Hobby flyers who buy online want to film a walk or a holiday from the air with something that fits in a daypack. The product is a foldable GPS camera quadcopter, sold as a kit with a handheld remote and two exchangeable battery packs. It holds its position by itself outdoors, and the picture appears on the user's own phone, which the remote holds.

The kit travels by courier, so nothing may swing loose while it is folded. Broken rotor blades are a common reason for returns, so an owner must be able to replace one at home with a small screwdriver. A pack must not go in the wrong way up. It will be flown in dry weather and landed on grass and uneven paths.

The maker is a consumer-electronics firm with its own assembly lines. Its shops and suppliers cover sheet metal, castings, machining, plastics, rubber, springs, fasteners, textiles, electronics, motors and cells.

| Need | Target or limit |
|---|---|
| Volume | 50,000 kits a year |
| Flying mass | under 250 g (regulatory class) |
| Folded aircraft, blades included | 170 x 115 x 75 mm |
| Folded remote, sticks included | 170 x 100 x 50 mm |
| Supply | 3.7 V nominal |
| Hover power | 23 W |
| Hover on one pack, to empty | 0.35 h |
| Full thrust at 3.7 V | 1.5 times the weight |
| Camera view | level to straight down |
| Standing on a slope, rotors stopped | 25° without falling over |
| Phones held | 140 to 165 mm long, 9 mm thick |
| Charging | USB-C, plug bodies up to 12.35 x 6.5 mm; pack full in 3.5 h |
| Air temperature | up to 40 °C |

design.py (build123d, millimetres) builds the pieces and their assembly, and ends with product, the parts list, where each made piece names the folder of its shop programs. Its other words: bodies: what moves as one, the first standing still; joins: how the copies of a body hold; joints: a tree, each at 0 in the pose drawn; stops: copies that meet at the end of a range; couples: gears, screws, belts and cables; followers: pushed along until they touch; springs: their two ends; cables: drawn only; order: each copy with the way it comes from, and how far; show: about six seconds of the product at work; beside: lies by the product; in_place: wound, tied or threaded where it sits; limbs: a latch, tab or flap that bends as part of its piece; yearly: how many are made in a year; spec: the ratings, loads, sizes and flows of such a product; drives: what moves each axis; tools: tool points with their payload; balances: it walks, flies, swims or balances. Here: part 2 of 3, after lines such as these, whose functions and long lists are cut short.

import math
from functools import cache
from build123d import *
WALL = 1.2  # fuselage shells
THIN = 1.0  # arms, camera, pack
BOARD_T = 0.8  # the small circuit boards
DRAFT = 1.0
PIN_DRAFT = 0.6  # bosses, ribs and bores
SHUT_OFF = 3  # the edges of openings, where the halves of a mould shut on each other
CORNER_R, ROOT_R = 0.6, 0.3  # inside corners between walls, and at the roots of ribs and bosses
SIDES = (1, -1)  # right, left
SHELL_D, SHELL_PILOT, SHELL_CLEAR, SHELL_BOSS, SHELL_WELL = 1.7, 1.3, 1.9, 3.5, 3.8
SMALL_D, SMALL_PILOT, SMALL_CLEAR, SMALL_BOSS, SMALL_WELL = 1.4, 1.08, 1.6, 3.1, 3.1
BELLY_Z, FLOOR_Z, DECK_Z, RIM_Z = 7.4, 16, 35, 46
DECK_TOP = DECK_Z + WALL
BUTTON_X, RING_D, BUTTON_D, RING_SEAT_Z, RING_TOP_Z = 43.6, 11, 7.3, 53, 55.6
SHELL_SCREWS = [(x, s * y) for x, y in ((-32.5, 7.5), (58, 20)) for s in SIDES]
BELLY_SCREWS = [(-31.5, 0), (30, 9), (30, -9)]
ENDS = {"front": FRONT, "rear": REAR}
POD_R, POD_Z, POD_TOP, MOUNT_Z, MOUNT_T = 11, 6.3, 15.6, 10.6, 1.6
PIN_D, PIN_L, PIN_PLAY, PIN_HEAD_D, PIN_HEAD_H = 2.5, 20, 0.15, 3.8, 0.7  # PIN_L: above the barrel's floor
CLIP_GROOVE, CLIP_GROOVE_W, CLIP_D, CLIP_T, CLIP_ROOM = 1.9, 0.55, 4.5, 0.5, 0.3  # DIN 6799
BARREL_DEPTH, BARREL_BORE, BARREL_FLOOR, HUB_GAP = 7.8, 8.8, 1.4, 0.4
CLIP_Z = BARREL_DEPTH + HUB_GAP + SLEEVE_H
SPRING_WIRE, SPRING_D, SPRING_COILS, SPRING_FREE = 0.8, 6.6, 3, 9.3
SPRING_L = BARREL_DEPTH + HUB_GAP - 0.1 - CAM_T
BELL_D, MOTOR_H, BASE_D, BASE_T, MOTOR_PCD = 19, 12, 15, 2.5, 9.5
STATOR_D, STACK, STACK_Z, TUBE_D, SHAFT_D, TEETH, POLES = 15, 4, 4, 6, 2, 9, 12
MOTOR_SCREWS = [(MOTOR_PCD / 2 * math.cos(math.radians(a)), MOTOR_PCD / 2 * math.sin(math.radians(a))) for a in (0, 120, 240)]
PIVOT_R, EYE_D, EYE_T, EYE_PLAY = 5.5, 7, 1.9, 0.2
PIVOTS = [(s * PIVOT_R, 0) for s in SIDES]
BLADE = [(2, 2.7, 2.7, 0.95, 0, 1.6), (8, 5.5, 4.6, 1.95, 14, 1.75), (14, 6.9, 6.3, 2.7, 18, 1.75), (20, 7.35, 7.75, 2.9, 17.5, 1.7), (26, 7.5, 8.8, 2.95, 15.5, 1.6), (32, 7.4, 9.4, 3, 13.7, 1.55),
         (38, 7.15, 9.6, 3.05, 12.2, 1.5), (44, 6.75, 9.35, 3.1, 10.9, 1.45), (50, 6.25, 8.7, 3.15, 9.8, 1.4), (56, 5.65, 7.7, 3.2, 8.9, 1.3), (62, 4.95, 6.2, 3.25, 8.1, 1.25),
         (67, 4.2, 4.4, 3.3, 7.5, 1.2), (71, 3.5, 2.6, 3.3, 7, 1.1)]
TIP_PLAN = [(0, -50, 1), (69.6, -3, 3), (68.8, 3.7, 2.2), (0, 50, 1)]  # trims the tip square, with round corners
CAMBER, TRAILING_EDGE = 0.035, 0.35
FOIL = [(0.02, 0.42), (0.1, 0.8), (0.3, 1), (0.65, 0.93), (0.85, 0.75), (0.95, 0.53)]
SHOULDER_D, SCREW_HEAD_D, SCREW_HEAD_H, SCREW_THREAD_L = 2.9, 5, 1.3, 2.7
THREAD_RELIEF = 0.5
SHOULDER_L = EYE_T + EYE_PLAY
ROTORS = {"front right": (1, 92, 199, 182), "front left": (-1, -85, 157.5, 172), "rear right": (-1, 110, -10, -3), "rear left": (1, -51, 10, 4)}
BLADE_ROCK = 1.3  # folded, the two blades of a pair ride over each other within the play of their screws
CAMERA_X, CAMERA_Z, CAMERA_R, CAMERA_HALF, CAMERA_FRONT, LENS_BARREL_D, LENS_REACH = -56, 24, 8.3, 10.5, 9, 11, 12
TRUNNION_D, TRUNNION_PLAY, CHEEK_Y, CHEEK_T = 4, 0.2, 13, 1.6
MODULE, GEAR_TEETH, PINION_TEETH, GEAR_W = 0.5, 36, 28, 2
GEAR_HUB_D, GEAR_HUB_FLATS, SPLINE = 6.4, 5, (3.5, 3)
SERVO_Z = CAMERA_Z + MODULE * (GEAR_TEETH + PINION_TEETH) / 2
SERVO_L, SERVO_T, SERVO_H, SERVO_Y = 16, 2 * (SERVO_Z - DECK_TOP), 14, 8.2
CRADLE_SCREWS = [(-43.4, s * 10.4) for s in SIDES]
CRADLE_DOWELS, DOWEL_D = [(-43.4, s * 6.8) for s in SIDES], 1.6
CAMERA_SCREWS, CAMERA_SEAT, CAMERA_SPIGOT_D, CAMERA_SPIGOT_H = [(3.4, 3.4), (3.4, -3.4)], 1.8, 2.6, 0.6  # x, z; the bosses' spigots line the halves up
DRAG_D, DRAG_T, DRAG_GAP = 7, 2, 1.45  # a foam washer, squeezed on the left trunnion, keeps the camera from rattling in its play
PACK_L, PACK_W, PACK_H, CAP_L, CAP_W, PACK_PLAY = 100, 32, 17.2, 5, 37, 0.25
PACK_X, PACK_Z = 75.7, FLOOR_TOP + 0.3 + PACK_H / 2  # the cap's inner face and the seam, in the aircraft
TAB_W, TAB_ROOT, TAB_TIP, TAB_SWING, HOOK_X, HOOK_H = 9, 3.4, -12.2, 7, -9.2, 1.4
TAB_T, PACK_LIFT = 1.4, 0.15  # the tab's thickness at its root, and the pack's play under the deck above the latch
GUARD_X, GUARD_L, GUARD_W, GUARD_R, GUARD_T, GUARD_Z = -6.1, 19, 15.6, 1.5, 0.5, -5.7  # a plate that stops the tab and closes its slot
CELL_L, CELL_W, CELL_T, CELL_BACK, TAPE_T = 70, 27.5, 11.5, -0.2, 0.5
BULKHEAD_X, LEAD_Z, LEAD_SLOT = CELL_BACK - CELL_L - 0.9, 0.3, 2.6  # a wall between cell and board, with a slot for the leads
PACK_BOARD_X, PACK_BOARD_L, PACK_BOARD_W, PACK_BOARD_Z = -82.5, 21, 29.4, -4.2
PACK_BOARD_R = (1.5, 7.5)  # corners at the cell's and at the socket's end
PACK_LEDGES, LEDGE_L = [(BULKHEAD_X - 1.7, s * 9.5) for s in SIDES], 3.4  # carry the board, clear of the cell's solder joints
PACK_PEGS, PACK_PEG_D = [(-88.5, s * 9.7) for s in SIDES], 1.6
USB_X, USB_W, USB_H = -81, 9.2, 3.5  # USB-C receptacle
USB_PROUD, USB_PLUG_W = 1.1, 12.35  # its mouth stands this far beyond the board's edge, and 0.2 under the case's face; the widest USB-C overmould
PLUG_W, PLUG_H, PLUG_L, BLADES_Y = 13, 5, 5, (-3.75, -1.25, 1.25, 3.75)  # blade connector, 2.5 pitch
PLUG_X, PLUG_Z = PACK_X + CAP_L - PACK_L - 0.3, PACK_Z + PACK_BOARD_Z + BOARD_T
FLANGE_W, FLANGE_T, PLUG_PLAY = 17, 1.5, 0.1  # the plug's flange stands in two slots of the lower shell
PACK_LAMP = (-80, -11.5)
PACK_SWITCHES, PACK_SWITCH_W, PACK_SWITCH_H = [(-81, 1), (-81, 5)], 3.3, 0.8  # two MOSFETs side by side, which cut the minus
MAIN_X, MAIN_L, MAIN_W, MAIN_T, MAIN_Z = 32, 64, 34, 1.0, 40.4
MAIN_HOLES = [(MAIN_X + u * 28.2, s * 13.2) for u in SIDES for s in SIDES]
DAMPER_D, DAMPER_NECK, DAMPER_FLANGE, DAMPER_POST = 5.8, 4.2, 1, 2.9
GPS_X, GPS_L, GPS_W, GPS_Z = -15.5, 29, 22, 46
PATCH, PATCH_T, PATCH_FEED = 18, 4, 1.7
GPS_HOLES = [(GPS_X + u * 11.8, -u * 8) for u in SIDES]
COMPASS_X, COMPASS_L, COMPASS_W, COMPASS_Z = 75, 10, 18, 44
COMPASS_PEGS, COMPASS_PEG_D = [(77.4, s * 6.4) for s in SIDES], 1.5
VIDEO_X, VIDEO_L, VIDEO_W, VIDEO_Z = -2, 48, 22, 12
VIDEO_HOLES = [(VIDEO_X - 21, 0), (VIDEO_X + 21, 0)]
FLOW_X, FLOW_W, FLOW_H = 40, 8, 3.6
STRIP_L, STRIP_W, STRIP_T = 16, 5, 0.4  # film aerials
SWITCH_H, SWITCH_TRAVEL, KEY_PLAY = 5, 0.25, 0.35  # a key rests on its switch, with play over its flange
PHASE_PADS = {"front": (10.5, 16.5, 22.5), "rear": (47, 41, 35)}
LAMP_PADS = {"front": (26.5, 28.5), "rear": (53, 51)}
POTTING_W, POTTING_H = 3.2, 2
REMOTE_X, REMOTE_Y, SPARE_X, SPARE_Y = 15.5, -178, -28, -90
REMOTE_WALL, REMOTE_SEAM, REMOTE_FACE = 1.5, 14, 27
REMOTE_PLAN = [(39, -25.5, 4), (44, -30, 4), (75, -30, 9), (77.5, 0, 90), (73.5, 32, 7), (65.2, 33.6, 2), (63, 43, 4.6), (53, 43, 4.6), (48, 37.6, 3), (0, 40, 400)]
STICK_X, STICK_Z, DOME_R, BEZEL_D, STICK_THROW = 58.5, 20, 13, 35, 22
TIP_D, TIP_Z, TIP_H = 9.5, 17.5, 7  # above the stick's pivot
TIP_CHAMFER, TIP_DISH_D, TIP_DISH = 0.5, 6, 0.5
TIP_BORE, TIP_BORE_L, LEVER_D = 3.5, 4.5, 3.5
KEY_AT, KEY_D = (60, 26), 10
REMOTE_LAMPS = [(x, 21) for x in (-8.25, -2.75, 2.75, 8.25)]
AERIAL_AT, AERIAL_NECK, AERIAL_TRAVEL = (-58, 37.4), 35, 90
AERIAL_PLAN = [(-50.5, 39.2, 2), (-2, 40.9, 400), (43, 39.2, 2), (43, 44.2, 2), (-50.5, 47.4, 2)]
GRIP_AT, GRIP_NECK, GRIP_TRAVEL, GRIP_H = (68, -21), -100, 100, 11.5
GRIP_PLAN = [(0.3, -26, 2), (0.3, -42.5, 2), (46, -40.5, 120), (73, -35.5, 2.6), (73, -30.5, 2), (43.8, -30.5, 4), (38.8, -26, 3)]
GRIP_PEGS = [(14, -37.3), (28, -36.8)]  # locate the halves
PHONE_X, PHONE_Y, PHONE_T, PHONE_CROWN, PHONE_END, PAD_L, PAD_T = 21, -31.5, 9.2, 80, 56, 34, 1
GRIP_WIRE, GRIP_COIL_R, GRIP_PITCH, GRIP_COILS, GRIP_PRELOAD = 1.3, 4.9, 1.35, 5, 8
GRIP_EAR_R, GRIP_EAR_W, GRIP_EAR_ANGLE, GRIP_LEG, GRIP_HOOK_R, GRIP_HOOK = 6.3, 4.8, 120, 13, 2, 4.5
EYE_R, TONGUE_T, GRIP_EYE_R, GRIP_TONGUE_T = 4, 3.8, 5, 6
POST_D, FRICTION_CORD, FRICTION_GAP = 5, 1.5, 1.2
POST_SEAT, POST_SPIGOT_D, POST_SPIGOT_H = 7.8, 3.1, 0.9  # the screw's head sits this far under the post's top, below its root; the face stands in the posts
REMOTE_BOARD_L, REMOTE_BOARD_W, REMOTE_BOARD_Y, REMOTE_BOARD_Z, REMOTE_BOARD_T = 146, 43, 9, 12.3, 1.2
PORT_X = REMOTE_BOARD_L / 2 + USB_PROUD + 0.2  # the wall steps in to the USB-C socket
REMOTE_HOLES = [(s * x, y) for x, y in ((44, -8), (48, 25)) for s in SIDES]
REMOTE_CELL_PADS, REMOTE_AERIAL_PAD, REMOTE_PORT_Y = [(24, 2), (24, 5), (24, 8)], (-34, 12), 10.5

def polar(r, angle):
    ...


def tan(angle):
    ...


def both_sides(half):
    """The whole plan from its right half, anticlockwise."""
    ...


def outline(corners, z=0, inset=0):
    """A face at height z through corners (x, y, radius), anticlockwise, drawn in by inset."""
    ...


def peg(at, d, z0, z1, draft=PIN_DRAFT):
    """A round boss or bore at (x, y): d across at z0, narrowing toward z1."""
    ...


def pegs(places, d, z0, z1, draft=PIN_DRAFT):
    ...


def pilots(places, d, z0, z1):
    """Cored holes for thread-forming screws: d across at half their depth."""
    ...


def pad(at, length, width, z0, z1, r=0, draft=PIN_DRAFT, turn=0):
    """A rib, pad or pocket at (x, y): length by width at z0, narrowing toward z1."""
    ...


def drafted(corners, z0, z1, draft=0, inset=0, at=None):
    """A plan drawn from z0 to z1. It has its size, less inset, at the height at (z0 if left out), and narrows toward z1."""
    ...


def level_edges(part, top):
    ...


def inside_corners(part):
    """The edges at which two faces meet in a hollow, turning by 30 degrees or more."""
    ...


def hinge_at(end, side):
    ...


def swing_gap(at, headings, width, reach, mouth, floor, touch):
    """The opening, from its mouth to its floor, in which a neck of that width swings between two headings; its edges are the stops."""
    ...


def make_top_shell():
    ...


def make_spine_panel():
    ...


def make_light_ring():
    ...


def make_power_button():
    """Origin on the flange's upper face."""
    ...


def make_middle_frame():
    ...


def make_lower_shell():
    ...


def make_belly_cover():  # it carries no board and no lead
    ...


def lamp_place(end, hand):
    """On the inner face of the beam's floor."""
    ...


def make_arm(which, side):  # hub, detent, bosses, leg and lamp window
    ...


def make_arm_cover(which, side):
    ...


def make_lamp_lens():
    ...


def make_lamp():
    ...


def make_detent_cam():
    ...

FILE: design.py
def make_detent_spring():  # 16 N as fitted, 25 N on the crests; the coil is drawn as its envelope
    with BuildPart() as spring:
        with BuildSketch():
            Circle(SPRING_D / 2)
            Circle(SPRING_D / 2 - SPRING_WIRE, mode=Mode.SUBTRACT)
        extrude(amount=SPRING_L)
    return spring.part


def hinge_pin_profile(groove_d=CLIP_GROOVE):
    """Radius and height from the head to the tip; the barrel's floor is at z = 0."""
    r, head, seat = PIN_D / 2, PIN_HEAD_D / 2, PIN_HEAD_H - BARREL_FLOOR
    groove = [(r, CLIP_Z), (groove_d / 2, CLIP_Z), (groove_d / 2, CLIP_Z + CLIP_GROOVE_W), (r, CLIP_Z + CLIP_GROOVE_W)] if groove_d < PIN_D else []
    return [(0, -BARREL_FLOOR), (head - 0.2, -BARREL_FLOOR), (head, 0.2 - BARREL_FLOOR), (head, seat), (r, seat), *groove, (r, PIN_L - 0.3), (r - 0.3, PIN_L), (0, PIN_L)]


def make_hinge_pin():
    with BuildPart() as pin:
        with BuildSketch(Plane.XZ):
            Polygon(*hinge_pin_profile(), align=None)
        revolve(axis=Axis.Z)
    return pin.part


def make_hinge_clip():  # DIN 6799, open toward -y
    with BuildPart() as clip:
        with BuildSketch():
            Circle(CLIP_D / 2)
            Circle(CLIP_GROOVE / 2, mode=Mode.SUBTRACT)
            with Locations((0, -CLIP_D / 2)):
                Rectangle(0.85 * CLIP_GROOVE, CLIP_D, mode=Mode.SUBTRACT)
        extrude(amount=CLIP_T)
    return clip.part


# The motor: the base's mounting face at z = 0.

def make_motor_base():
    with BuildPart() as base:
        with BuildSketch():
            Circle(BASE_D / 2)
            with PolarLocations(BASE_D / 2 + 0.6, 3, 60):
                Circle(3.8, mode=Mode.SUBTRACT)
            with Locations(*MOTOR_SCREWS):
                Circle(0.8, mode=Mode.SUBTRACT)
        extrude(amount=BASE_T)
        add(peg((0, 0), TUBE_D, 0, STACK_Z + STACK + 0.4, 0))
        add([peg((0, 0), 5, 0, 3.3, 0), peg((0, 0), 4.2, 0, MOTOR_H, 0), peg((0, 0), 5, STACK_Z + STACK - 2.1, MOTOR_H, 0)], mode=Mode.SUBTRACT)
    return base.part


def make_motor_bearing():  # 2 x 5 x 2.5, shielded
    with BuildPart() as bearing:
        with BuildSketch(Plane.XZ):
            with Locations((1.77, 1.25)):
                Rectangle(1.46, 2.5)
            with Locations((1.75, 0), (1.75, 2.5)):
                Rectangle(0.6, 0.3, mode=Mode.SUBTRACT)
        revolve(axis=Axis.Z)
    return bearing.part


def make_motor_stator():
    with BuildPart() as stator:
        with BuildSketch(Plane.XY.offset(STACK_Z)):
            Circle(STATOR_D / 2)
            Circle(STATOR_D / 2 - 0.6, mode=Mode.SUBTRACT)
            with PolarLocations(STATOR_D / 2, TEETH, 180 / TEETH):
                Rectangle(2, 1, mode=Mode.SUBTRACT)
            with PolarLocations(5.2, TEETH):
                Rectangle(3.8, 1.2)
            Circle(TUBE_D / 2 + 0.7)
            Circle(TUBE_D / 2, mode=Mode.SUBTRACT)
        extrude(amount=STACK)
    return stator.part


def make_motor_winding():
    with BuildPart() as winding:
        for k in range(TEETH):
            with BuildSketch(Plane(Rot(0, 0, k * 360 / TEETH) * Plane.YZ.offset(3.9).location)):
                with Locations((0, STACK_Z + STACK / 2)):
                    RectangleRounded(2.75, STACK + 2, 1.2)
                    Rectangle(1.2, STACK, mode=Mode.SUBTRACT)
            extrude(amount=2.8)
        with BuildSketch(Plane.XY.offset(STACK_Z - 0.8)):  # the links from coil to coil
            Circle(4.3)
            Circle(3.6, mode=Mode.SUBTRACT)
        extrude(amount=0.6)
    return winding.part


def make_motor_bell():
    r, plate = BELL_D / 2, MOTOR_H - SCREW_THREAD_L
    with BuildPart() as bell:
        with BuildSketch(Plane.XZ):
            Polygon((0, 0.1), (SHAFT_D / 2, 0.1), (SHAFT_D / 2, 8.45), (1.4, 8.45), (2.2, plate), (r - 0.7, plate), (r - 0.7, BASE_T + 0.6), (r, BASE_T + 0.6),
                    (r, MOTOR_H - 1), (r - 1, MOTOR_H), (0, MOTOR_H), align=None)
        revolve(axis=Axis.Z)
        with BuildSketch(Plane.XY.offset(plate)):  # four windows between four spokes
            for a in (52, 128, 232, 308):
                SlotArc(Edge.make_three_point_arc(*(polar(5.2, a + k * 5) for k in (-1, 0, 1))), 4.2)
        extrude(amount=SCREW_THREAD_L, mode=Mode.SUBTRACT)
        add(pegs(PIVOTS, 2, plate, MOTOR_H, 0) + pegs(PIVOTS, 2.2, MOTOR_H - THREAD_RELIEF, MOTOR_H, 0), mode=Mode.SUBTRACT)
        add(peg((0, 0), SHAFT_D + 2, 0.35, 0.75, 0))  # the shaft's clip
    return bell.part


def make_motor_magnets():
    with BuildPart() as magnets:
        with BuildSketch(Plane.XY.offset(STACK_Z - 0.3)):
            Circle(BELL_D / 2 - 0.7)
            Circle(STATOR_D / 2 + 0.25, mode=Mode.SUBTRACT)
            with PolarLocations(STATOR_D / 2 + 0.3, POLES):
                Rectangle(1.6, 0.8, mode=Mode.SUBTRACT)
        extrude(amount=STACK + 0.6)
    return magnets.part


# Blades: along +x from the pivot, the eye's underside at z = 0. Hand 1 turns anticlockwise, its leading edge toward +y.

def camber_point(station, hand, share):
    """The point of a station's mean line at that share of the chord behind the leading edge."""
    x, lead, trail, z, pitch, _ = station
    y, arch = lead - share * (lead + trail), 4 * share * (1 - share) * CAMBER * (lead + trail) * min(pitch / 8, 1)
    return Vector(x, hand * y, z + y * tan(pitch) + arch)


def aerofoil(station, hand):
    """From the trailing edge over the back, round the nose and along the face. At the root the trailing edge thickens into the eye."""
    x, thickness = station[0], station[5]
    offsets = [(share, t * thickness) for share, t in FOIL] + [(1, max(TRAILING_EDGE, thickness * (1 - x / 16) * 0.6))]
    upper, lower = ([camber_point(station, hand, share) + Vector(0, 0, way * t / 2) for share, t in offsets] for way in SIDES)
    steps = [math.sqrt(share) for share, _ in offsets]
    skin = Edge.make_spline([*upper[::-1], camber_point(station, hand, 0), *lower], parameters=[*(-s for s in steps[::-1]), 0, *steps])
    return Face(Wire([skin, Edge.make_line(lower[-1], upper[-1])]))


def make_blade(hand):
    with BuildPart() as blade:
        loft([aerofoil(station, hand) for station in BLADE])
        add(drafted([(x, hand * y, r) for x, y, r in TIP_PLAN][::hand], -1, 7), mode=Mode.INTERSECT)
        add(peg((0, 0), EYE_D, 0, EYE_T, 0))
        add(peg((0, 0), SHOULDER_D + 0.2, -1, 4, 0), mode=Mode.SUBTRACT)
    return blade.part


def cross(width, bar):
    """The outline of a cross recess."""
    arm = [(width / 2, -bar / 2), (width / 2, bar / 2), (bar / 2, bar / 2)]
    return [p for x, y in ((1, 0), (0, 1), (-1, 0), (0, -1)) for p in ((u * x - v * y, u * y + v * x) for u, v in arm)]


RECESS, RECESS_DEPTH = cross(2.8, 0.7), 1


def blade_screw_profile(thread_d=2):
    """Radius and height from the tip to the crown; the shoulder seats on z = 0."""
    head, top = SCREW_HEAD_D / 2, SHOULDER_L + SCREW_HEAD_H
    return [(0, -SCREW_THREAD_L), (thread_d / 2 - 0.2, -SCREW_THREAD_L), (thread_d / 2, 0.2 - SCREW_THREAD_L), (thread_d / 2, 0), (SHOULDER_D / 2, 0), (SHOULDER_D / 2, SHOULDER_L),
            (head, SHOULDER_L), (head, top - 0.6), (head - 0.2, top - 0.25), (head - 0.8, top), (0, top)]


def make_blade_screw():
    with BuildPart() as screw:
        with BuildSketch(Plane.XZ):
            Polygon(*blade_screw_profile(), align=None)
        revolve(axis=Axis.Z)
        with BuildSketch(Plane.XY.offset(SHOULDER_L + SCREW_HEAD_H)):
            Polygon(*RECESS, align=None)
        extrude(amount=-RECESS_DEPTH, mode=Mode.SUBTRACT)
    return screw.part


def make_screw(d, length, head_d, head_h, tip):
    """A bought pan head screw with a cross recess."""
    with BuildPart() as screw:
        with BuildSketch(Plane.XZ):
            Polygon((0, -length), (max(d / 2 - tip, d / 10), -length), (d / 2, tip - length), (d / 2, 0), (head_d / 2, 0), (head_d / 2, head_h * 0.55), (head_d * 0.34, head_h), (0, head_h), align=None)
        revolve(axis=Axis.Z)
        with BuildSketch(Plane.XY.offset(head_h)):
            Polygon(*cross(head_d / 2, head_d / 7), align=None)
        extrude(amount=-head_h * 0.6, mode=Mode.SUBTRACT)
    return screw.part


def make_flange_screw():  # its flange keeps a damper on its post
    with BuildPart() as screw:
        add([make_screw(SMALL_D, 4, 2.7, 1.3, 1.12), peg((0, 0), 5, 0, 0.4, 0)])
    return screw.part



def on_side(side, y=0):
    """A plane across the tilt axis at y, facing outward; its x is the aircraft's x."""
    return Plane((0, side * y, 0), x_dir=(1, 0, 0), z_dir=(0, side, 0))


def gear_outline(teeth, backlash=0.08):
    """An involute spur gear of 20 degrees, a tooth on +x."""
    pitch = MODULE * teeth / 2
    base, tip, root = pitch * math.cos(math.radians(20)), pitch + MODULE, pitch - 1.25 * MODULE
    involute = lambda r: math.tan(a := math.acos(min(base / r, 1))) - a
    half = lambda r: math.degrees((math.pi * MODULE / 2 - backlash) / (2 * pitch) + involute(pitch) - involute(r))
    radii, edges = (root, pitch - MODULE * 0.2, tip), []
    for k in range(teeth):
        at = 360 * k / teeth
        rise, fall = [polar(r, at - half(r)) for r in radii], [polar(r, at + half(r)) for r in radii[::-1]]
        edges += [Edge.make_three_point_arc(*rise), Edge.make_line(rise[2], fall[0]), Edge.make_three_point_arc(*fall), Edge.make_line(fall[2], polar(root, at + 360 / teeth - half(root)))]
    return Face(Wire(edges))


@cache
def camera_skin(side, inset=0):
    profile = [(CAMERA_R, CAMERA_R, CAMERA_R - 0.6), (-CAMERA_FRONT, CAMERA_R - 0.8, 3), (-CAMERA_FRONT, 0.8 - CAMERA_R, 3), (CAMERA_R, -CAMERA_R, CAMERA_R - 0.6)]
    with BuildPart() as skin:
        add(drafted(profile, -bool(inset), CAMERA_HALF - inset, 2, inset, 0))
        fillet(level_edges(skin, True), 2.2 - inset)
    return skin.part.moved(on_side(side).location)


def along_lens(d, x0, x1):
    return Solid.make_cylinder(d / 2, x0 - x1, Plane((x0, 0, 0), z_dir=(-1, 0, 0)))


def camera_pegs(side, places, d, y0, y1, draft=PIN_DRAFT):
    return [p.moved(on_side(side).location) for p in pegs([(x, -side * z) for x, z in places], d, y0, y1, draft)]


def camera_wells():
    return camera_pegs(-1, CAMERA_SCREWS, SMALL_WELL + 0.25, CHEEK_Y, CAMERA_SEAT)


def ribbon_slot():
    return pad((CAMERA_R, 0), 4.6, 2, -1, 7, draft=SHUT_OFF).moved(on_side(-1).location)


def gear_hub(z0, z1, tight=0):
    """The camera's hub, with two flats that drive it."""
    with BuildPart() as hub:
        with BuildSketch(Plane.XY.offset(z0)):
            Circle(GEAR_HUB_D / 2 + tight / 2)
            Rectangle(2 * GEAR_HUB_D, GEAR_HUB_FLATS + tight, mode=Mode.INTERSECT)
        extrude(amount=z1 - z0)
    return hub.part


def make_camera_half(side):
    with BuildPart() as half:
        add(camera_skin(side))
        add(along_lens(LENS_BARREL_D, 1 - CAMERA_FRONT, -LENS_REACH))
        chamfer(half.faces().sort_by(Axis.X)[0].edges(), 0.6)
        split(bisect_by=on_side(side), keep=Keep.TOP)
        add(camera_skin(side, WALL), mode=Mode.SUBTRACT)
        add([along_lens(7.1, 0, 1 - LENS_REACH), along_lens(6, 0, -LENS_REACH)], mode=Mode.SUBTRACT)
        add(camera_pegs(side, [(0, 0)], TRUNNION_D, CAMERA_HALF, CHEEK_Y + CHEEK_T + 0.2, 0.5))
        add(pad((-3.4, 0), 3, THIN + 0.1, CAMERA_HALF - 0.5, 4.35).moved(on_side(side).location))  # holds the module
        if side > 0:
            add(gear_hub(CAMERA_HALF, CHEEK_Y - 0.05, 0.05).moved(on_side(side).location))
            add(camera_pegs(side, CAMERA_SCREWS, SMALL_BOSS + 0.2, CAMERA_HALF - 0.5, 0) + camera_pegs(side, CAMERA_SCREWS, CAMERA_SPIGOT_D, 0, 0.1 - CAMERA_SPIGOT_H, 5))
            add([pad((1.35 * x, 1.35 * z), 2.4, 2.2, CAMERA_HALF - WALL, 0.3, turn=math.copysign(45, z)).moved(on_side(side).location) for x, z in CAMERA_SCREWS])  # webs to the wall
            add(camera_pegs(side, CAMERA_SCREWS, SMALL_PILOT + 0.04, -CAMERA_SPIGOT_H, 4), mode=Mode.SUBTRACT)
        else:
            add(camera_pegs(side, [(0, 0)], DRAG_D, CAMERA_HALF, CHEEK_Y - DRAG_GAP) + camera_pegs(side, CAMERA_SCREWS, SMALL_WELL + 2.1, CAMERA_HALF - 0.5, 0))
            add(camera_pegs(side, CAMERA_SCREWS, CAMERA_SPIGOT_D + 0.05, 0, CAMERA_SPIGOT_H, 5), mode=Mode.SUBTRACT)
            add([*camera_wells(), ribbon_slot(), *camera_pegs(side, CAMERA_SCREWS, SMALL_CLEAR, 0, 3, 0)], mode=Mode.SUBTRACT)
    return half.part


def make_tilt_gear():
    with BuildPart() as gear:
        add(Solid.extrude(gear_outline(GEAR_TEETH), (0, 0, GEAR_W)))
        add(gear_hub(0, GEAR_W), mode=Mode.SUBTRACT)
    return gear.part


def make_drag_washer():  # drawn as squeezed
    with BuildPart() as washer:
        add(peg((0, 0), DRAG_D, 0, DRAG_GAP + 0.1, 0))
        add(peg((0, 0), TRUNNION_D, 0, DRAG_T, 0), mode=Mode.SUBTRACT)
    return washer.part


def make_camera_module():
    with BuildPart() as module:
        with Locations((-2.6, 0, 0)):
            Box(4.6, 8.5, 8.5)
        add(along_lens(7, -4.9, 1 - LENS_REACH))
        add(along_lens(5.8, 1 - LENS_REACH, 0.3 - LENS_REACH))
        fillet(module.faces().sort_by(Axis.X)[0].edges(), 0.6)
    return module.part


def make_flow_camera():
    with BuildPart() as module:
        add([pad((0, 0), FLOW_W, FLOW_W, 0, FLOW_H, draft=0), peg((0, 0), 5, 0, -0.9, 0)])
    return module.part


def trunnion_slots():
    r = (TRUNNION_D + TRUNNION_PLAY) / 2
    with BuildPart() as slots:
        with BuildSketch(Plane.XZ):
            Circle(r)
            Polygon((-r, 0), (r, 0), (r + 12 * tan(SHUT_OFF), 12), (-r - 12 * tan(SHUT_OFF), 12), align=None)
        extrude(amount=CHEEK_Y + CHEEK_T + 2, both=True)
    return slots.part


def make_camera_cradle():
    top, back = DECK_Z - CAMERA_Z, CRADLE_SCREWS[0][0] - CAMERA_X + 2.6
    with BuildPart() as cradle:
        add(pad((back / 2 - 4, 0), back + 8, 2 * (CHEEK_Y + CHEEK_T + 0.1), top, -6, draft=0.5))
        add(pad((0, 0), 50, 2 * CHEEK_Y + 0.1, -7, top, draft=0.5), mode=Mode.SUBTRACT)
        with BuildSketch(Plane.XZ) as cheek:
            Polygon((-6.5, top + 1), (-4.6, -4.6), (4, -4.6), (back + 1, top - 3), (back + 1, top + 1), align=None)
            fillet(cheek.vertices().group_by(Axis.Y)[0], 4)
        extrude(amount=20, both=True, mode=Mode.INTERSECT)
        add(pad((back - 2.6, 0), 5.2, 2 * CHEEK_Y + 1, top, top - WALL))
        add(trunnion_slots(), mode=Mode.SUBTRACT)
        add(pegs([(x - CAMERA_X, y) for x, y in CRADLE_SCREWS], SMALL_CLEAR, top - 2, top, 0), mode=Mode.SUBTRACT)
        add(pegs([(x - CAMERA_X, y) for x, y in CRADLE_DOWELS], DOWEL_D + 0.15, top - 2, top, 0), mode=Mode.SUBTRACT)
    return cradle.part


def knurl(outer, inner):
    """A straight knurl or spline of 12 teeth between two diameters."""
    return [polar((inner if k % 2 else outer) / 2, 15 * k) for k in range(24)]


def make_servo_case():
    """Origin on the output shaft, in the aircraft's middle plane."""
    with BuildPart() as case:
        with Locations((SERVO_L / 4, SERVO_Y - SERVO_H / 2, 0)):
            Box(SERVO_L, SERVO_H, SERVO_T)
        fillet(case.edges().filter_by(Axis.Y), 0.6)
        add(camera_pegs(1, [(0, 0)], 5.4, SERVO_Y, SERVO_Y + 1.6, 0))
        add(camera_pegs(1, [(0, 0)], 3.1, SERVO_Y - 3, SERVO_Y + 2, 0), mode=Mode.SUBTRACT)
    return case.part


def make_servo_output():
    with BuildPart() as shaft:
        add(camera_pegs(1, [(0, 0)], 3, SERVO_Y - 2.9, SERVO_Y + 1.7, 0))
        with BuildSketch(on_side(1, SERVO_Y + 1.7)):
            Polygon(*knurl(*SPLINE), align=None)
        extrude(amount=CAMERA_HALF + GEAR_W - SERVO_Y - 1.7)
    return shaft.part


def make_pinion():
    with BuildPart() as pinion:
        add(Solid.extrude(gear_outline(PINION_TEETH), (0, 0, GEAR_W - 0.2)))
        with BuildSketch():
            Polygon(*knurl(*(d - 0.06 for d in SPLINE)), align=None)
        extrude(amount=GEAR_W, mode=Mode.SUBTRACT)
    return pinion.part


# The pack: origin on the cap's inner face and in the seam; the lid, with the latch, is below.

@cache
def pack_skin(way, inset=0):
    inner, half = CAP_L - PACK_L, PACK_W / 2
    case = [(CAP_L - 2 + 0.7 * inset, half, 4), (inner + 7, half, 6), (inner, half - 4.5, 5)]
    cap = [(CAP_L, 0, 60), (CAP_L - 0.8, CAP_W / 2, 2.2), (0, CAP_W / 2, 1.4 + 0.4 * inset)]
    with BuildPart() as skin:
        add(drafted(both_sides(case), -way * bool(inset), way * (PACK_H / 2 - inset), DRAFT, inset, 0))
        if way > 0:  # the back's bevels pass the deck's rails only this way up
            chamfer(level_edges(skin, True), 2.6 - 0.6 * inset)
            if inset:
                fillet(skin.edges().filter_by(lambda edge: min(v.Z for v in edge.vertices()) > PACK_H / 4 and abs((edge % 0.5).Z) < 0.3), THIN / 2)
        else:
            fillet(level_edges(skin, False), 1.6 - inset)
        with BuildPart() as end:
            add(drafted(both_sides(cap), -way * bool(inset), way * (PACK_H / 2 - inset), DRAFT, inset, 0))
            if inset:
                fillet(level_edges(end, way > 0), THIN / 2)
    return skin.part


def pack_openings(way):
    """For the blade socket and, in the lid, the charging socket."""
    board_top = PACK_BOARD_Z + BOARD_T
    socket = pad((CAP_L - PACK_L, 0), 5, PLUG_W + 0.6, -way, board_top + PLUG_H + 0.1 if way > 0 else board_top - 0.1, draft=SHUT_OFF)
    return [socket] if way > 0 else [socket, pad((USB_X, PACK_W / 2), USB_W + 0.5, 4, 1, -USB_H, draft=SHUT_OFF)]


def make_pack_lid():
    face = -PACK_H / 2
    with BuildPart() as lid:
        add(pack_skin(-1))
        add(pack_skin(-1, THIN), mode=Mode.SUBTRACT)
        # The ledge for the guard, the bulkhead, and seats and pegs for the board
        add([pad((GUARD_X + 0.6, s * (GUARD_W / 2 - 0.8)), GUARD_L + 0.4, THIN + 0.1, face + THIN, GUARD_Z) for s in SIDES])
        add(pad((GUARD_X - GUARD_L / 2 + 0.95, 0), THIN + 0.1, GUARD_W - 0.5, face + THIN, GUARD_Z))
        add(pad((BULKHEAD_X, 0), WALL, PACK_W - THIN, face + THIN / 2, LEAD_Z - LEAD_SLOT / 2, draft=0.5) & pack_skin(-1, THIN / 2))
        add(pegs(PACK_PEGS, 3.2, face + THIN, PACK_BOARD_Z) + [pad(at, LEDGE_L, THIN + 0.1, face + THIN, PACK_BOARD_Z) for at in PACK_LEDGES])
        fillet(inside_corners(lid.part).filter_by(lambda edge: abs(edge.center().X) > THIN), ROOT_R)
        add(pegs(PACK_PEGS, PACK_PEG_D, PACK_BOARD_Z, PACK_BOARD_Z + BOARD_T + 1.2))
        add(pack_openings(-1), mode=Mode.SUBTRACT)
        # The latch: a tab cut free on three sides, with a ramped hook and ridges for the thumb
        with BuildSketch(Plane.XY.offset(face)):
            with Locations(((TAB_ROOT + TAB_TIP - 1) / 2, 0)):
                Rectangle(TAB_ROOT - TAB_TIP + 1, TAB_W + 2)
            with Locations(((TAB_ROOT + TAB_TIP) / 2, 0)):
                Rectangle(TAB_ROOT - TAB_TIP, TAB_W, mode=Mode.SUBTRACT)
        extrude(amount=THIN, mode=Mode.SUBTRACT)
        with BuildSketch(Plane.XZ):
            Polygon((TAB_TIP, face), (HOOK_X - 0.5, face - HOOK_H), (HOOK_X, face - HOOK_H), (HOOK_X, face), (TAB_ROOT + 0.8, face), (TAB_ROOT + 0.8, face + TAB_T), (TAB_ROOT, face + TAB_T),
                    (TAB_TIP, face + THIN), align=None)
        extrude(amount=TAB_W / 2, both=True)
        add([pad((x, 0), 1.2, TAB_W - 1, face, face - 0.5, draft=15) for x in (-5.4, -3.6, -1.8)])
        add(peg(PACK_LAMP, 1.2, face, face + THIN, 0), mode=Mode.SUBTRACT)
    return lid.part


def make_pack_tray():
    with BuildPart() as tray:
        add(pack_skin(1))
        add(pack_skin(1, THIN), mode=Mode.SUBTRACT)
        add(pegs(PACK_PEGS, 3.9, PACK_H / 2 - THIN, PACK_BOARD_Z + BOARD_T))  # they take the lid's pegs and hold the board down
        add(pad((BULKHEAD_X, 0), WALL, PACK_W - THIN, (PACK_H - THIN) / 2, LEAD_Z + LEAD_SLOT / 2, draft=0.5) & pack_skin(1, THIN / 2))
        add([pad((BULKHEAD_X - 2.5, y), 5, THIN + 0.1, PACK_H / 2 - THIN, LEAD_Z + LEAD_SLOT) for y in (-8, 0, 8)])  # brace the bulkhead against the cell in a crash
        fillet(inside_corners(tray.part).filter_by(lambda edge: abs(edge.center().X) > THIN), ROOT_R)
        add(pack_openings(1) + pegs(PACK_PEGS, PACK_PEG_D + 0.1, PACK_BOARD_Z, PACK_BOARD_Z + 5), mode=Mode.SUBTRACT)
    return tray.part


def make_latch_guard():
    with BuildPart() as guard:
        add(pad((0, 0), GUARD_L, GUARD_W, 0, GUARD_T, GUARD_R, 0))
    return guard.part


def make_cell():
    with BuildPart() as cell:
        Box(CELL_L, CELL_W, CELL_T)
        fillet(cell.edges().filter_by(Axis.X), 1.8)
    return cell.part


def make_cell_tape():
    with BuildPart() as tape:
        Box(CELL_L - 10, CELL_W - 5.5, TAPE_T)
    return tape.part


def make_blade_socket():
    """Origin under the middle of its mouth."""
    with BuildPart() as socket:
        add(pad((3.5, 0), 7, PLUG_W, 0, PLUG_H, draft=0))
        add([pad((2.5, y), 5, 0.6, 0.9, PLUG_H - 0.9, draft=0) for y in BLADES_Y], mode=Mode.SUBTRACT)
        with BuildSketch(Plane.YZ):  # funnels
            with Locations(*((y, PLUG_H / 2) for y in BLADES_Y)):
                Rectangle(1.5, PLUG_H - 1)
        extrude(amount=0.8, taper=30, mode=Mode.SUBTRACT)
    return socket.part


def make_pack_switch():
    with BuildPart() as mosfet:
        add(pad((0, 0), PACK_SWITCH_W, PACK_SWITCH_W, 0, PACK_SWITCH_H, draft=0))
    return mosfet.part


def make_blade_plug():
    """Origin under the middle of the face from which the blades stand."""
    with BuildPart() as plug:
        add([pad((-PLUG_L / 2, 0), PLUG_L, PLUG_W, 0, PLUG_H, draft=0), pad((FLANGE_T / 2 - PLUG_L, 0), FLANGE_T, FLANGE_W, 0, PLUG_H, draft=0)])
        add([pad((2.3, y), 4.6, 0.55, 1, PLUG_H - 1, draft=0) for y in BLADES_Y])
        chamfer(plug.edges().filter_by(Axis.Z).group_by(Axis.X)[-1], 0.2)
    return plug.part



def bare_board(length, width, thickness, holes, hole_d, r=(2, 2)):
    """r: the corners' radii toward +x and toward -x."""
    with BuildPart() as board:
        with BuildSketch():
            add(outline(both_sides([(length / 2, width / 2, r[0]), (-length / 2, width / 2, r[1])])))
            with Locations(*holes):
                Circle(hole_d / 2, mode=Mode.SUBTRACT)
        extrude(amount=thickness)
    return board.part


def make_main_board():
    return bare_board(MAIN_L, MAIN_W, MAIN_T, [(x - MAIN_X, y) for x, y in MAIN_HOLES], DAMPER_NECK)


def make_satellite_board():
    return bare_board(GPS_L, GPS_W, BOARD_T, [(x - GPS_X, y) for x, y in GPS_HOLES], SMALL_CLEAR)


def make_compass_board():
    return bare_board(COMPASS_L, COMPASS_W, BOARD_T, [(x - COMPASS_X, y) for x, y in COMPASS_PEGS], COMPASS_PEG_D + 0.1)


def make_video_board():
    return bare_board(VIDEO_L, VIDEO_W, BOARD_T, [(x - VIDEO_X, y) for x, y in VIDEO_HOLES], SMALL_CLEAR)


def make_pack_board():
    return bare_board(PACK_BOARD_L, PACK_BOARD_W, BOARD_T, [(x - PACK_BOARD_X, y) for x, y in PACK_PEGS], PACK_PEG_D + 0.1, PACK_BOARD_R)


def make_damper():
    with BuildPart() as damper:
        add(peg((0, 0), DAMPER_NECK, 0, MAIN_T, 0))
        add([peg((0, 0), DAMPER_D, 0, -DAMPER_FLANGE, 0), peg((0, 0), DAMPER_D, MAIN_T, MAIN_T + DAMPER_FLANGE, 0)])
        add(peg((0, 0), DAMPER_POST, -2, 4, 0), mode=Mode.SUBTRACT)
    return damper.part


def make_lead_potting():  # a bead of compound that takes an arm's five leads where they are soldered
    pads = [(x - PHASE_PADS["front"][0], 0) for x in PHASE_PADS["front"] + LAMP_PADS["front"]]
    with BuildPart() as bead:
        add(pad((pads[-1][0] / 2, 0), pads[-1][0] + POTTING_W, POTTING_W, 0, POTTING_H, 1.5, 0))
        fillet(level_edges(bead, True), 0.9)
        add(pegs(pads[:3], 0.9, 0, POTTING_H, 0) + pegs(pads[3:], 0.6, 0, POTTING_H, 0), mode=Mode.SUBTRACT)
    return bead.part


def make_patch_antenna():
    with BuildPart() as patch:
        add([pad((0, 0), PATCH, PATCH, 0, PATCH_T, 2, 0), pad((0, 0), PATCH - 4, PATCH - 4, PATCH_T, PATCH_T + 0.1, draft=0), peg((PATCH_FEED, 0), 2, PATCH_T, PATCH_T + 0.6, 30)])
    return patch.part


def make_aerial_strip():
    with BuildPart() as strip:
        add(pad((0, 0), STRIP_W, STRIP_L, 0, STRIP_T, 0.5, 0))
    return strip.part


def make_switch_body():  # tactile switch 6 x 6, surface mount
    with BuildPart() as body:
        add(pad((0, 0), 6, 6, 0, 3.5, draft=0))
        add([pad((0, s * 2.25), 9, 0.7, 0, 0.3, draft=0) for s in SIDES])
        add(peg((0, 0), 3.7, 3.5, 2.2, 0), mode=Mode.SUBTRACT)
    return body.part


def make_switch_plunger():
    with BuildPart() as plunger:
        add(peg((0, 0), 3.5, 2.45, SWITCH_H, 0))
        chamfer(level_edges(plunger, True), 0.15)
    return plunger.part

# The remote. Its four folding limbs turn on the four posts that take the case screws.

def eye_levels():
    """Each post: place, headings of the neck, underside and top of the eye."""
    (ax, ay), (gx, gy), seam = AERIAL_AT, GRIP_AT, REMOTE_SEAM
    return [((ax, ay), (AERIAL_NECK, AERIAL_NECK + AERIAL_TRAVEL), seam + 0.2, seam + 0.2 + TONGUE_T),
            ((-ax, ay), (180 - AERIAL_NECK, 180 - AERIAL_NECK - AERIAL_TRAVEL), seam - 0.2 - TONGUE_T, seam - 0.2),
            ((gx, gy), (GRIP_NECK, GRIP_NECK + GRIP_TRAVEL), seam - GRIP_TONGUE_T / 2, seam + GRIP_TONGUE_T / 2),
            ((-gx, gy), (180 - GRIP_NECK, 180 - GRIP_NECK - GRIP_TRAVEL), seam - GRIP_TONGUE_T / 2, seam + GRIP_TONGUE_T / 2)]


@cache
def remote_skin(way, inset=0):
    plan = [*REMOTE_PLAN, *((-x, y, r) for x, y, r in reversed(REMOTE_PLAN) if x)]
    with BuildPart() as skin:
        add(drafted(plan, REMOTE_SEAM - way * bool(inset), (REMOTE_FACE if way > 0 else 0) - way * inset, 2, inset, REMOTE_SEAM))
        fillet(level_edges(skin, way > 0), (2.2 if way > 0 else 3.4) - inset)
    return skin.part


def remote_gaps(way):
    ends = [(at, headings, top + 0.2 if way > 0 else under - 0.2) for at, headings, under, top in eye_levels()]
    return [swing_gap(at, headings, 2 * r, 13, REMOTE_SEAM - way, z, REMOTE_SEAM) for (at, headings, z), r in zip(ends, (EYE_R, EYE_R, GRIP_EYE_R, GRIP_EYE_R)) if way * (z - REMOTE_SEAM) > 0.5]


def bezel(x):
    """The raised ring round a stick, dished toward the dome."""
    r, bore = BEZEL_D / 2, DOME_R - 1.2
    with BuildPart() as ring:
        with BuildSketch(Plane.XZ):
            Polygon((bore, -0.3), (bore + 2.6, -1), (r, -1), (r, 0), (r - 2, 2), (r - 2.8, 2), (bore, 0.8), align=None)
        revolve(axis=Axis.Z)
    return ring.part.moved(Pos(x, 0, REMOTE_FACE))


def make_remote_face():
    keys, sticks = [(s * KEY_AT[0], KEY_AT[1]) for s in SIDES], [(s * STICK_X, 0) for s in SIDES]
    ceiling = REMOTE_FACE - REMOTE_WALL
    with BuildPart() as face:
        add(remote_skin(1))
        add([remote_skin(1, REMOTE_WALL), *remote_gaps(1), port_lintel()], mode=Mode.SUBTRACT)
        add(pegs(sticks, 2 * DOME_R + 4, ceiling - 0.01, REMOTE_FACE + 0.01, 30), mode=Mode.SUBTRACT)
        add([bezel(x) for x, _ in sticks])
        for at, _, _, top in eye_levels():  # bosses for the case screws
            add(peg(at, SHELL_BOSS + 0.2, ceiling + 0.5, top + 0.05))
            add([pad(at, POST_D + 1.8, REMOTE_WALL, ceiling + 0.5, top + 0.05, turn=turn) for turn in (45, 135)])
            add(peg(at, POST_SPIGOT_D, top + 0.05, top + 0.15 - POST_SPIGOT_H, 5))
            add(pilots([at], SHELL_PILOT, top - POST_SPIGOT_H, top + 5), mode=Mode.SUBTRACT)
        add(pegs(keys, KEY_D + 0.4, ceiling - 1, REMOTE_FACE, 0) + pegs(REMOTE_LAMPS, 1.3, ceiling, REMOTE_FACE, 0), mode=Mode.SUBTRACT)
        with BuildSketch(Plane.XY.offset(REMOTE_FACE)):  # seams along the upper and the lower edge
            SlotArc(Edge.make_three_point_arc((-48.6, 34.3), (0, 36.4), (48.6, 34.3)), 0.7)
            for s in SIDES:  # the upper one turns up along the ears
                with Locations((s * 51.2, 37.1)):
                    SlotOverall(8.3, 0.7, rotation=s * 47)
            with Locations((-20, -22.3), (20, -22.3)):
                SlotOverall(37, 0.7)
        extrude(amount=-0.3, mode=Mode.SUBTRACT)
    return face.part


def remote_wells():
    return [peg(at, SHELL_WELL + 0.2, -0.5, top - POST_SEAT) for at, _, _, top in eye_levels()]


def remote_port():
    return pad((PORT_X, REMOTE_PORT_Y), 4, USB_W + 0.8, REMOTE_SEAM + 1, REMOTE_BOARD_Z - USB_H, draft=SHUT_OFF)


def port_flute():
    """Room for the plug's overmould, down the whole side of the back shell."""
    return pad((PORT_X + 3.9, REMOTE_PORT_Y), 8, USB_PLUG_W + 1.3, -1, REMOTE_SEAM + 1, 0.6, 0.5)


def port_lintel():
    return pad((PORT_X + 2, REMOTE_PORT_Y), 6, USB_PLUG_W + 1.1, REMOTE_SEAM - 1, REMOTE_SEAM + 0.6, draft=SHUT_OFF)


def make_remote_back():
    with BuildPart() as back:
        add(remote_skin(-1))
        add([remote_skin(-1, REMOTE_WALL), *remote_gaps(-1)], mode=Mode.SUBTRACT)
        with BuildPart():
            for (at, _, under, top), gap in zip(eye_levels(), (FRICTION_GAP, FRICTION_GAP, 0.1, 0.1)):
                add([peg(at, POST_D + 2.5, 0, under - gap), peg(at, POST_D, under - gap, top + 0.05, 0.5)])
            add(pad((PORT_X + 1.7, REMOTE_PORT_Y), 6, USB_PLUG_W + 3.8, 0, REMOTE_SEAM, draft=0.5))
            for s in SIDES:  # the lower legs of the jaws' springs bear on these
                add(pad((s * (GRIP_AT[0] - GRIP_LEG + 2), GRIP_AT[1] - GRIP_COIL_R - GRIP_WIRE / 2 - 2), REMOTE_WALL, 4.04, 0, 5))
            add([pad((x, y + 4), 5.6, 4.4, 0, under - FRICTION_GAP - 0.3) for (x, y), _, under, _ in eye_levels()[:2]])  # webs to the wall
            add(pegs(REMOTE_HOLES, SHELL_BOSS + 0.3, 0, REMOTE_BOARD_Z))
            add([pad((0, y), 44, WALL, 0, 5) for y in (-13, 20)])  # the cell lies between these
            add(remote_skin(-1, REMOTE_WALL / 2) + pad((0, 0), 160, 90, REMOTE_SEAM + 0.5, REMOTE_FACE, draft=0), mode=Mode.INTERSECT)
        add([port_flute(), remote_port()] + [peg(at, POST_SPIGOT_D + 0.05, top + 0.05, top + 0.05 - POST_SPIGOT_H, 5) for at, _, _, top in eye_levels()], mode=Mode.SUBTRACT)
        add(remote_wells() + pegs([at for at, *_ in eye_levels()], SHELL_CLEAR, 0, REMOTE_FACE, 0), mode=Mode.SUBTRACT)
        add(pilots(REMOTE_HOLES, SMALL_PILOT, REMOTE_BOARD_Z, REMOTE_BOARD_Z - 4.6), mode=Mode.SUBTRACT)
    return back.part


def limb_skin(plan, height, inset):
    with BuildPart() as skin:
        add(drafted([(x, y, r + inset / 4) for x, y, r in plan], -bool(inset), height - inset, 1.5, inset, 0))
        fillet(level_edges(skin, True), CORNER_R if inset else 1.4)
    return skin.part


def make_limb(plan, height, at, heading, reach, r, tongue):
    """An open shell on z = 0, with a flat neck that ends in an eye at its post."""
    with BuildPart() as limb:
        add(limb_skin(plan, height, 0))
        with BuildSketch():
            with Locations(at):
                Circle(r)
            with Locations(Vector(*at) + Vector(*polar(reach / 2, heading))):
                Rectangle(reach, 2 * r, rotation=heading)
        extrude(amount=tongue, taper=SHUT_OFF)  # it bears flat on the edges of its opening
        add([limb_skin(plan, height, WALL), peg(at, POST_D + 0.15, -1, tongue + 1, 0)], mode=Mode.SUBTRACT)
    return limb.part


def make_remote_aerial():  # an empty bar, as the radio's film aerial lies in the case
    return make_limb(AERIAL_PLAN, 10, AERIAL_AT, AERIAL_NECK, 11.5, EYE_R, TONGUE_T)


def grip_plan(side):
    return [(side * x, y, r) for x, y, r in GRIP_PLAN][::side]


def groove_plan(side, start, end, behind=0):
    """What lies in front of the groove's floor, or of a line that far behind it: crowned under the pad, and level from there to the neck."""
    centre, r = Vector(PHONE_X, PHONE_Y - PHONE_CROWN), PHONE_CROWN - behind
    first, crest, last = (centre + Vector(x - PHONE_X, math.sqrt(r * r - (x - PHONE_X) ** 2)) for x in (start, PHONE_X, PHONE_X + PAD_L / 2 + 5))
    corners = [(side * x, y) for x, y in ((last.X, last.Y), (end, last.Y), (end, PHONE_Y + 7 + behind), (start, PHONE_Y + 7 + behind), (first.X, first.Y))]
    return Wire([Edge.make_three_point_arc(*((side * p.X, p.Y) for p in (first, crest, last))), *Wire.make_polygon(corners, close=False).edges()])


def groove_block(side, start, end, behind, z0, z1, draft=PIN_DRAFT):
    """That plan from z0 to z1, with draft."""
    lean = abs(z1 - z0) * tan(draft)
    return Solid.make_loft([groove_plan(side, start + k, end - k, behind - k).moved(Pos(0, 0, z)) for z, k in ((z0, 0), (z1, lean))], ruled=True)


def phone_slot(side):
    return groove_block(side, -3, PHONE_END, 0, -1, PHONE_T / 2, SHUT_OFF)


def make_grip_half(side):
    """Two halves, one of each hand, make one jaw of the phone holder."""
    at, heading = (side * GRIP_AT[0], GRIP_AT[1]), 90 + side * (GRIP_NECK - 90)
    places = [(side * x, y) for x, y in GRIP_PEGS]
    with BuildPart() as half:
        add(make_limb(grip_plan(side), GRIP_H, at, heading, 12, GRIP_EYE_R, GRIP_TONGUE_T / 2))
        with BuildPart():  # two ribs that carry the neck across the hollow, and the floor of the phone's groove
            add([pad(tuple(Vector(*at) + Vector(*polar(12, heading)) + Vector(*polar(aside, heading + side * 90)))[:2], 14, 2.1, GRIP_H, 0, turn=heading) for aside in (-4, 2.6)])
            with BuildPart() as floor:
                add(groove_block(side, -2, PHONE_END + WALL + 0.2, WALL + 0.2, GRIP_H, 0))
                fillet(floor.edges().filter_by(lambda edge: abs((edge % 0.5).Z) > 0.9 and edge.center().Y < PHONE_Y), WALL)
                add(groove_block(side, -4, PHONE_END, 0, -1, GRIP_H + 1), mode=Mode.SUBTRACT)
            add(limb_skin(grip_plan(side), GRIP_H, WALL / 2), mode=Mode.INTERSECT)
        add(pegs(places, 3.8, GRIP_H - WALL, 0))
        fillet(inside_corners(half.part), ROOT_R)
        add(phone_slot(side), mode=Mode.SUBTRACT)
        bearing = 90 + side * (GRIP_EAR_ANGLE - 90)
        outward = lambda r: tuple(Vector(*at) + Vector(*polar(r, bearing)))[:2]
        add(pad(outward(GRIP_EAR_R - 0.5), GRIP_EAR_W + 0.8, GRIP_EAR_W, 0, GRIP_TONGUE_T / 2, 1.6, DRAFT, bearing))
        add(peg(outward(GRIP_EAR_R), GRIP_WIRE + 0.3, -1, GRIP_TONGUE_T, 0), mode=Mode.SUBTRACT)
        if side > 0:
            add(pegs(places, 1.5, 0, -1.5))
        else:
            add(pegs(places, 1.6, 0, 2.5), mode=Mode.SUBTRACT)
    return half.part


def make_phone_pad():  # stuck on the crown
    with BuildPart() as rubber:
        with BuildSketch(Plane.YZ):
            with Locations((PHONE_CROWN + PAD_T / 2, 0)):
                Rectangle(PAD_T, PHONE_T - 1.2)
        revolve(axis=Axis.Z, revolution_arc=math.degrees(PAD_L / PHONE_CROWN))
    return rubber.part


GRIP_REACH = math.sqrt(GRIP_EAR_R ** 2 - GRIP_COIL_R ** 2)  # of the upper leg, from the coil to the ear
GRIP_WRAP = 360 * GRIP_COILS + 90 + GRIP_EAR_ANGLE - math.degrees(math.atan2(GRIP_REACH, GRIP_COIL_R))
GRIP_RISE = GRIP_PITCH * GRIP_WRAP / 360


def grip_spring_tips(side):
    """On the post's axis, the lower leg's middle at z = 0."""
    x, y = polar(GRIP_EAR_R, GRIP_EAR_ANGLE)
    return (-side * GRIP_LEG, -GRIP_COIL_R, 0), (side * x, y, GRIP_RISE + GRIP_HOOK_R + GRIP_HOOK)


def make_grip_spring(side):  # the coils are drawn as a plain ring
    (foot, tip), (x, y) = map(Vector, grip_spring_tips(side)), polar(GRIP_COIL_R, GRIP_WRAP - 90)
    with BuildPart() as spring:
        with BuildSketch(Plane.XZ):
            with Locations((GRIP_COIL_R, GRIP_RISE / 2)):
                RectangleRounded(GRIP_WIRE + 0.1, GRIP_RISE + GRIP_WIRE + 0.06, GRIP_WIRE / 2)
        revolve(axis=Axis.Z)
        for corners in ([foot, (0, -GRIP_COIL_R, 0)], [(side * x, y, GRIP_RISE), (tip.X, tip.Y, GRIP_RISE), tip]):
            with BuildLine() as leg_line:
                FilletPolyline(*corners, radius=GRIP_HOOK_R) if len(corners) > 2 else Line(*corners)
            with BuildSketch(Plane(corners[0], z_dir=Vector(corners[1]) - Vector(corners[0]))):
                Circle(GRIP_WIRE / 2)
            sweep(path=leg_line.line)
    return spring.part


def crush_ribs(*ends):
    """A knurl between two ends (z, outer, inner): its crests run straight, and its flutes have the draft."""
    return Solid.make_loft([Wire.make_polygon([(x, y, z) for x, y in knurl(outer, inner)]) for z, outer, inner in ends], ruled=True)


def make_stick_dome():
    """Origin at the stick's pivot."""
    with BuildPart() as dome:
        Sphere(DOME_R)
        Sphere(DOME_R - WALL, mode=Mode.SUBTRACT)
        split(bisect_by=Plane.XY.offset(1.4), keep=Keep.TOP)
        add([peg((0, 0), 5.6, DOME_R - 0.6, TIP_Z), peg((0, 0), 5.8, DOME_R - 0.6, 7.5)])
        fillet(inside_corners(dome.part), CORNER_R)
        add(crush_ribs((TIP_Z, TIP_BORE + 0.1, 3.3), (TIP_Z + TIP_BORE_L - 0.5, TIP_BORE + 0.1, 2.9)))  # in the tip
        add(crush_ribs((7, 4.2, LEVER_D - 0.09), (DOME_R, 3.7, LEVER_D - 0.09)), mode=Mode.SUBTRACT)  # on the joystick's lever
        add(peg((0, 0), 2.6, DOME_R, TIP_Z - WALL), mode=Mode.SUBTRACT)
    return dome.part


def make_stick_tip():
    with BuildPart() as tip:
        add(peg((0, 0), TIP_D, 0, TIP_H, 0))
        chamfer(tip.edges().filter_by(GeomType.CIRCLE), TIP_CHAMFER)
        add([peg((0, 0), TIP_BORE, 0, TIP_BORE_L, 0), peg((0, 0), TIP_DISH_D, TIP_H, TIP_H - TIP_DISH, 0)], mode=Mode.SUBTRACT)
    return tip.part


def make_joystick_case():
    foot = REMOTE_BOARD_Z + REMOTE_BOARD_T - STICK_Z
    with BuildPart() as case:
        add([pad((0, 0), 13, 13, foot, 3.5, 0.8, 0), pad((0, 8), 9.4, 3.2, foot, 2, draft=0), pad((8, 0), 3.2, 9.4, foot, 2, draft=0)])
        Sphere(3.6, mode=Mode.SUBTRACT)
        add(peg((0, 0), 8.4, 3.6, 1.5, 30), mode=Mode.SUBTRACT)
    return case.part


def make_joystick_lever():
    with BuildPart() as lever:
        Sphere(3.5)
        add(peg((0, 0), LEVER_D, 0, DOME_R, 0))
    return lever.part


def make_remote_key():
    """Origin on the flange's upper face, which lies under the face shell."""
    stem = REMOTE_FACE - REMOTE_WALL - KEY_PLAY - (REMOTE_BOARD_Z + REMOTE_BOARD_T + SWITCH_H)
    with BuildPart() as key:
        add(peg((0, 0), KEY_D, 0, REMOTE_WALL + KEY_PLAY + 0.5))
        fillet(level_edges(key, True), 0.4)
        add(peg((0, 0), KEY_D + 1.6, 0, -1))
        add(peg((0, 0), KEY_D - 2.4, -1, KEY_PLAY + 0.8), mode=Mode.SUBTRACT)
        add(peg((0, 0), 2.6, KEY_PLAY + 0.8, -stem))
    return key.part


def make_remote_board():
    return bare_board(REMOTE_BOARD_L, REMOTE_BOARD_W, REMOTE_BOARD_T, [(x, y - REMOTE_BOARD_Y) for x, y in REMOTE_HOLES], SMALL_CLEAR, (9, 9))


def make_remote_cell():
    with BuildPart() as cell:
        add(pad((0, 0), 41.5, 30, 0, 6, 1, 0))
    return cell.part


def make_friction_ring():  # O-ring 5 x 1.5
    with BuildPart() as ring:
        Torus((POST_D + FRICTION_CORD) / 2, FRICTION_CORD / 2)
    return ring.part


# Places

ARMS = {f"{which} {name}": (which, side) for which in ENDS for name, side in (("right", 1), ("left", -1))}
ARM_AT = {name: Pos(*hinge_at(ENDS[which], side), ENDS[which]["z"]) * Rot(0, 0, side * ENDS[which]["heading"]) for name, (which, side) in ARMS.items()}
MOTOR_AT = {name: ARM_AT[name] * Pos(ENDS[which]["length"], 0, MOUNT_Z) for name, (which, side) in ARMS.items()}
BELL_AT = {name: Pos(MOTOR_AT[name].position) * Rot(0, 0, ROTORS[name][1]) for name in ARMS}
PIVOT_AT = {(name, k): Pos((BELL_AT[name] * Pos(s * PIVOT_R, 0, MOTOR_H)).position) for name in ARMS for k, s in enumerate(SIDES)}
BLADE_AT = {(name, k): at * Pos(0, 0, SHOULDER_L / 2) * Rot(0, 0, ROTORS[name][2 + k]) * Rot(0, BLADE_ROCK * (2 * k - 1), 0) * Pos(0, 0, -EYE_T / 2) for (name, k), at in PIVOT_AT.items()}
SEAT_AT = {name: Pos(ARM_AT[name].position) * Pos(0, 0, -HUB_GAP - BARREL_DEPTH) for name in ARMS}
LAMP_AT = {name: ARM_AT[name] * lamp_place(ENDS[which], side * ENDS[which]["crank"]) for name, (which, side) in ARMS.items()}
UPSIDE_DOWN = Rot(180, 0, 0)
CAMERA_AT = Pos(CAMERA_X, 0, CAMERA_Z)
SERVO_AT = Pos(CAMERA_X, 0, SERVO_Z)
OUTPUT_AT = SERVO_AT * Rot(0, 180 / PINION_TEETH, 0)
SWITCH_AT = Pos(BUTTON_X, 0, MAIN_Z + MAIN_T)
PLUG_AT = Pos(PLUG_X, 0, PLUG_Z)
VIDEO_AT = Pos(VIDEO_X, 0, VIDEO_Z + BOARD_T) * UPSIDE_DOWN
PACKS = [Pos(PACK_X, 0, PACK_Z), Pos(SPARE_X, SPARE_Y, PACK_H / 2) * Rot(0, 180, 0)]
REMOTE_AT = Pos(REMOTE_X, REMOTE_Y, 0)
REMOTE_TOP = REMOTE_BOARD_Z + REMOTE_BOARD_T
STICKS_AT = [REMOTE_AT * Pos(s * STICK_X, 0, STICK_Z) for s in SIDES]
KEYS_AT = [REMOTE_AT * Pos(s * KEY_AT[0], KEY_AT[1], REMOTE_TOP) for s in SIDES]
STRIPS_AT = [Pos(72, 0, DECK_TOP), Pos(24.6, 0, FLOOR_Z) * UPSIDE_DOWN, REMOTE_AT * Pos(REMOTE_AERIAL_PAD[0], 0, REMOTE_WALL)]
LIMBS_AT = [REMOTE_AT * Pos(0, 0, REMOTE_SEAM) * turn for turn in (Rot(), Rot(0, 180, 0))]
GRIP_SPRINGS_AT = [REMOTE_AT * Pos(s * GRIP_AT[0], GRIP_AT[1], REMOTE_WALL + GRIP_WIRE / 2 + 0.03) for s in SIDES]

if __name__ == "__main__":
    cam, spring, pin, lens, lamp = make_detent_cam(), make_detent_spring(), make_hinge_pin(), make_lamp_lens(), make_lamp()
    base, bearing, stator, winding, bell, magnets = make_motor_base(), make_motor_bearing(), make_motor_stator(), make_motor_winding(), make_motor_bell(), make_motor_magnets()
    blade_a, blade_b, blade_screw, damper, strip = make_blade(1), make_blade(-1), make_blade_screw(), make_damper(), make_aerial_strip()
    shell_screw, case_screw, small_screw = make_screw(SHELL_D, 8, 3.2, 1.41, 1.36), make_screw(SHELL_D, 12, 3.2, 1.41, 1.36), make_screw(SMALL_D, 4, 2.7, 1.16, 1.12)
    long_screw, motor_screw = make_screw(SMALL_D, 5, 2.7, 1.16, 1.12), make_screw(1.6, 4, 3.2, 1.3, 0.19)
    flange_screw, potting, phone_pad, tape = make_flange_screw(), make_lead_potting(), make_phone_pad(), make_cell_tape()
    clip, guard = make_hinge_clip(), make_latch_guard()
    lid, tray, cell, pack_board, socket, pack_switch = make_pack_lid(), make_pack_tray(), make_cell(), make_pack_board(), make_blade_socket(), make_pack_switch()
    switch, plunger, joystick, lever, dome, tip = make_switch_body(), make_switch_plunger(), make_joystick_case(), make_joystick_lever(), make_stick_dome(), make_stick_tip()
    aerial, grip_a, grip_b, key, friction_ring = make_remote_aerial(), make_grip_half(1), make_grip_half(-1), make_remote_key(), make_friction_ring()
    assembly = Compound(children=[
        Pos() * make_lower_shell(),  # Lower shell-1
        Pos() * make_middle_frame(),  # Middle frame-1
        Pos() * make_top_shell(),  # Top shell-1
        Pos() * make_belly_cover(),  # Belly cover-1
        Pos() * make_spine_panel(),  # Spine panel-1
        Pos(BUTTON_X, 0, RING_SEAT_Z) * make_light_ring(),  # Light ring-1
        Pos(BUTTON_X, 0, RING_SEAT_Z - 1.1 - KEY_PLAY) * make_power_button(),  # Power button-1
        *[Pos(*at, DECK_Z - WALL) * UPSIDE_DOWN * shell_screw for at in SHELL_SCREWS],  # Shell screw
        *[Pos(*at, FLOOR_Z - 4 - THIN) * UPSIDE_DOWN * small_screw for at in BELLY_SCREWS],  # Small screw
        ARM_AT["front right"] * make_arm("front", 1),  # Front right arm-1
        ARM_AT["front left"] * make_arm("front", -1),  # Front left arm-1
        ARM_AT["rear right"] * make_arm("rear", 1),  # Rear right arm-1
        ARM_AT["rear left"] * make_arm("rear", -1),  # Rear left arm-1
        ARM_AT["front right"] * make_arm_cover("front", 1),  # Front right arm cover-1
